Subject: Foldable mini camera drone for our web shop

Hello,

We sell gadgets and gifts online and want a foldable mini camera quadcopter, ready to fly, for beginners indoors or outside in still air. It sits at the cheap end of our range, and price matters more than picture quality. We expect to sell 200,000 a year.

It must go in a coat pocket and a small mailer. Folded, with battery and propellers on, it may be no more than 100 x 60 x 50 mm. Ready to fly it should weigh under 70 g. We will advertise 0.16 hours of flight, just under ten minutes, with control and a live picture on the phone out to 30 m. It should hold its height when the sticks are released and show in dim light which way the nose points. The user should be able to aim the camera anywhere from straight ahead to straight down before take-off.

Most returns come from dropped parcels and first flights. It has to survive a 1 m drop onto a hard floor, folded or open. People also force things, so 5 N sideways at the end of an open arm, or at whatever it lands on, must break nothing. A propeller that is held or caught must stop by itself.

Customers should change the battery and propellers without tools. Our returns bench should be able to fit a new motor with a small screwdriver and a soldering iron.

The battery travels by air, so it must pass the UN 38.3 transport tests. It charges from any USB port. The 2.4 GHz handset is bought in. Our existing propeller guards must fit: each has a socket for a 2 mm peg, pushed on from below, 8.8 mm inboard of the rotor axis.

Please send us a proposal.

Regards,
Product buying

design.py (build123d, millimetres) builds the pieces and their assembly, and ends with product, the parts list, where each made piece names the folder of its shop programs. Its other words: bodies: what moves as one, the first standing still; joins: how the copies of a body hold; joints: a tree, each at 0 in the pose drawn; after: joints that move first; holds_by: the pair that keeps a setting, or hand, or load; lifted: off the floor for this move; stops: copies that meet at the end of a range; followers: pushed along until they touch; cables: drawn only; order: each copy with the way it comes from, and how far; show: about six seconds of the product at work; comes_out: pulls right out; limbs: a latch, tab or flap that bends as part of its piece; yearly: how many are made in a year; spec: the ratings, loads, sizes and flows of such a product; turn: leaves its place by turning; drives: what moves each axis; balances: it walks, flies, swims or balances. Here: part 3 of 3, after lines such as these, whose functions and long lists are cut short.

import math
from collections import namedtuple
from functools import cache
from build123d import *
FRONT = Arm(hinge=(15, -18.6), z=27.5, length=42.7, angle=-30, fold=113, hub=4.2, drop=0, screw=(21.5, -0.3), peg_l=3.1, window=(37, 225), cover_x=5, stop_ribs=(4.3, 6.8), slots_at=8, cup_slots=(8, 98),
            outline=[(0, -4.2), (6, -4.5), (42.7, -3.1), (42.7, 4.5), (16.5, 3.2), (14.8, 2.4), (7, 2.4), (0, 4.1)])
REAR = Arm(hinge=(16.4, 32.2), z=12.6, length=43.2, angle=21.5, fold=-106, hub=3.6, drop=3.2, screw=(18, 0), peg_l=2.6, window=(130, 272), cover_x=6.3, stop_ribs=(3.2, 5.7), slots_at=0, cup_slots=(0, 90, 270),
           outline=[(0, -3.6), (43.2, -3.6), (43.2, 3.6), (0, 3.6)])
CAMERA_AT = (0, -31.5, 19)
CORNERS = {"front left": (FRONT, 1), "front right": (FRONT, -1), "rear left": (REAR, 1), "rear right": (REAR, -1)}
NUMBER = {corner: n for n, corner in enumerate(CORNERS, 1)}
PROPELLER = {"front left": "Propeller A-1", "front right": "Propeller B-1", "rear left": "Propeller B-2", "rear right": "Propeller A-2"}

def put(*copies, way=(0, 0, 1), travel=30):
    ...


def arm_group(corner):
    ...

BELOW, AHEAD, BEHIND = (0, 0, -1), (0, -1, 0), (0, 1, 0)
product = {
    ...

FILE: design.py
    "order": [
        *[arm_group(c) for c in CORNERS],
        {"group": "camera", "steps": [{"put": ["Camera front-1"]}, put("Camera module-1", "Camera lens-1", way=BEHIND), put("Sensor foam-1", way=BEHIND), put("Camera back-1", way=BEHIND), put("Face plate-1", way=AHEAD),
                                      put("Friction ring-1", way=(1, 0, 0)), put("Friction ring-2", way=(-1, 0, 0))]},
        {"group": "nose", "steps": [{"put": ["Nose fascia-1"]}, put("Lamp-1", "Lamp-2", way=BEHIND)]},
        {"group": "flight board", "steps": [{"put": ["Flight board-1"]}, put("Power switch-1", "Switch key-1"), put("Aerial-1")]},
        {"group": "deck", "steps": [{"put": ["Deck-1"]}, put("Battery plug-1", "Plug blade-1", "Plug blade-2", way=BELOW), put("@flight board"), put("Board screw-1", "Board screw-2")]},
        {"group": "top", "steps": [{"put": ["Top shell-1"]}, put("Barometer foam-1", way=BELOW)]},
        {"group": "camera board", "steps": [{"put": ["Camera board-1"]}, put("Aerial-2"), put("Board tape-1", "Board tape-2", way=BELOW)]},
        {"group": "protection", "steps": [{"put": ["Protection board-1"]}, put("Battery socket-1", "Socket contact-1", "Socket contact-2", way=AHEAD)]},
        {"group": "battery", "steps": [{"put": ["Battery case-1"]}, put("Cell pad-1"), put("Cell-1"), put("@protection"), put("Battery lid-1")]},
        {"put": ["Lower shell-1"]},
        {**put("@camera", way=BELOW), "turn": {"at": CAMERA_AT, "axis": [1, 0, 0], "angle": 90}},
        put("Rear detent spring-1"), put("@camera board"), put("Front detent spring-1"),
        put("@rear left", travel=40), put("@rear right", travel=40), put("@front left", travel=40), put("@front right", travel=40),
        put("@nose"), put("@deck"),
        put(*[f"Strain relief-{n}" for n in NUMBER.values()]),  # run on once the leads are soldered
        put("@top"),
        put(*[f"Body screw-{n}" for n in NUMBER.values()], way=BELOW),
        put(*PROPELLER.values(), travel=15),
        put("@battery", way=BEHIND, travel=62),
    ],
    "show": [
        {"light": True, "seconds": 0.3},
        {"move": {**{f"{c} spin": 1800 for c in CORNERS}, "camera tilt": 90}, "seconds": 1.5, "steady": True},
        {"move": {**{f"{c} spin": 3600 for c in CORNERS}, "camera tilt": 0}, "seconds": 1.5, "steady": True},
        *[{"move": {f"{end} {side} fold": to for side in ("left", "right")}, "seconds": 0.8} for end, to in (("rear", -REAR.fold), ("front", FRONT.fold), ("front", 0), ("rear", 0))],
    ],
    "spec": {"size": [None, None, 45], "grams": 56, "volts": 3.7, "watts": 16, "run_hours": 0.16},
}
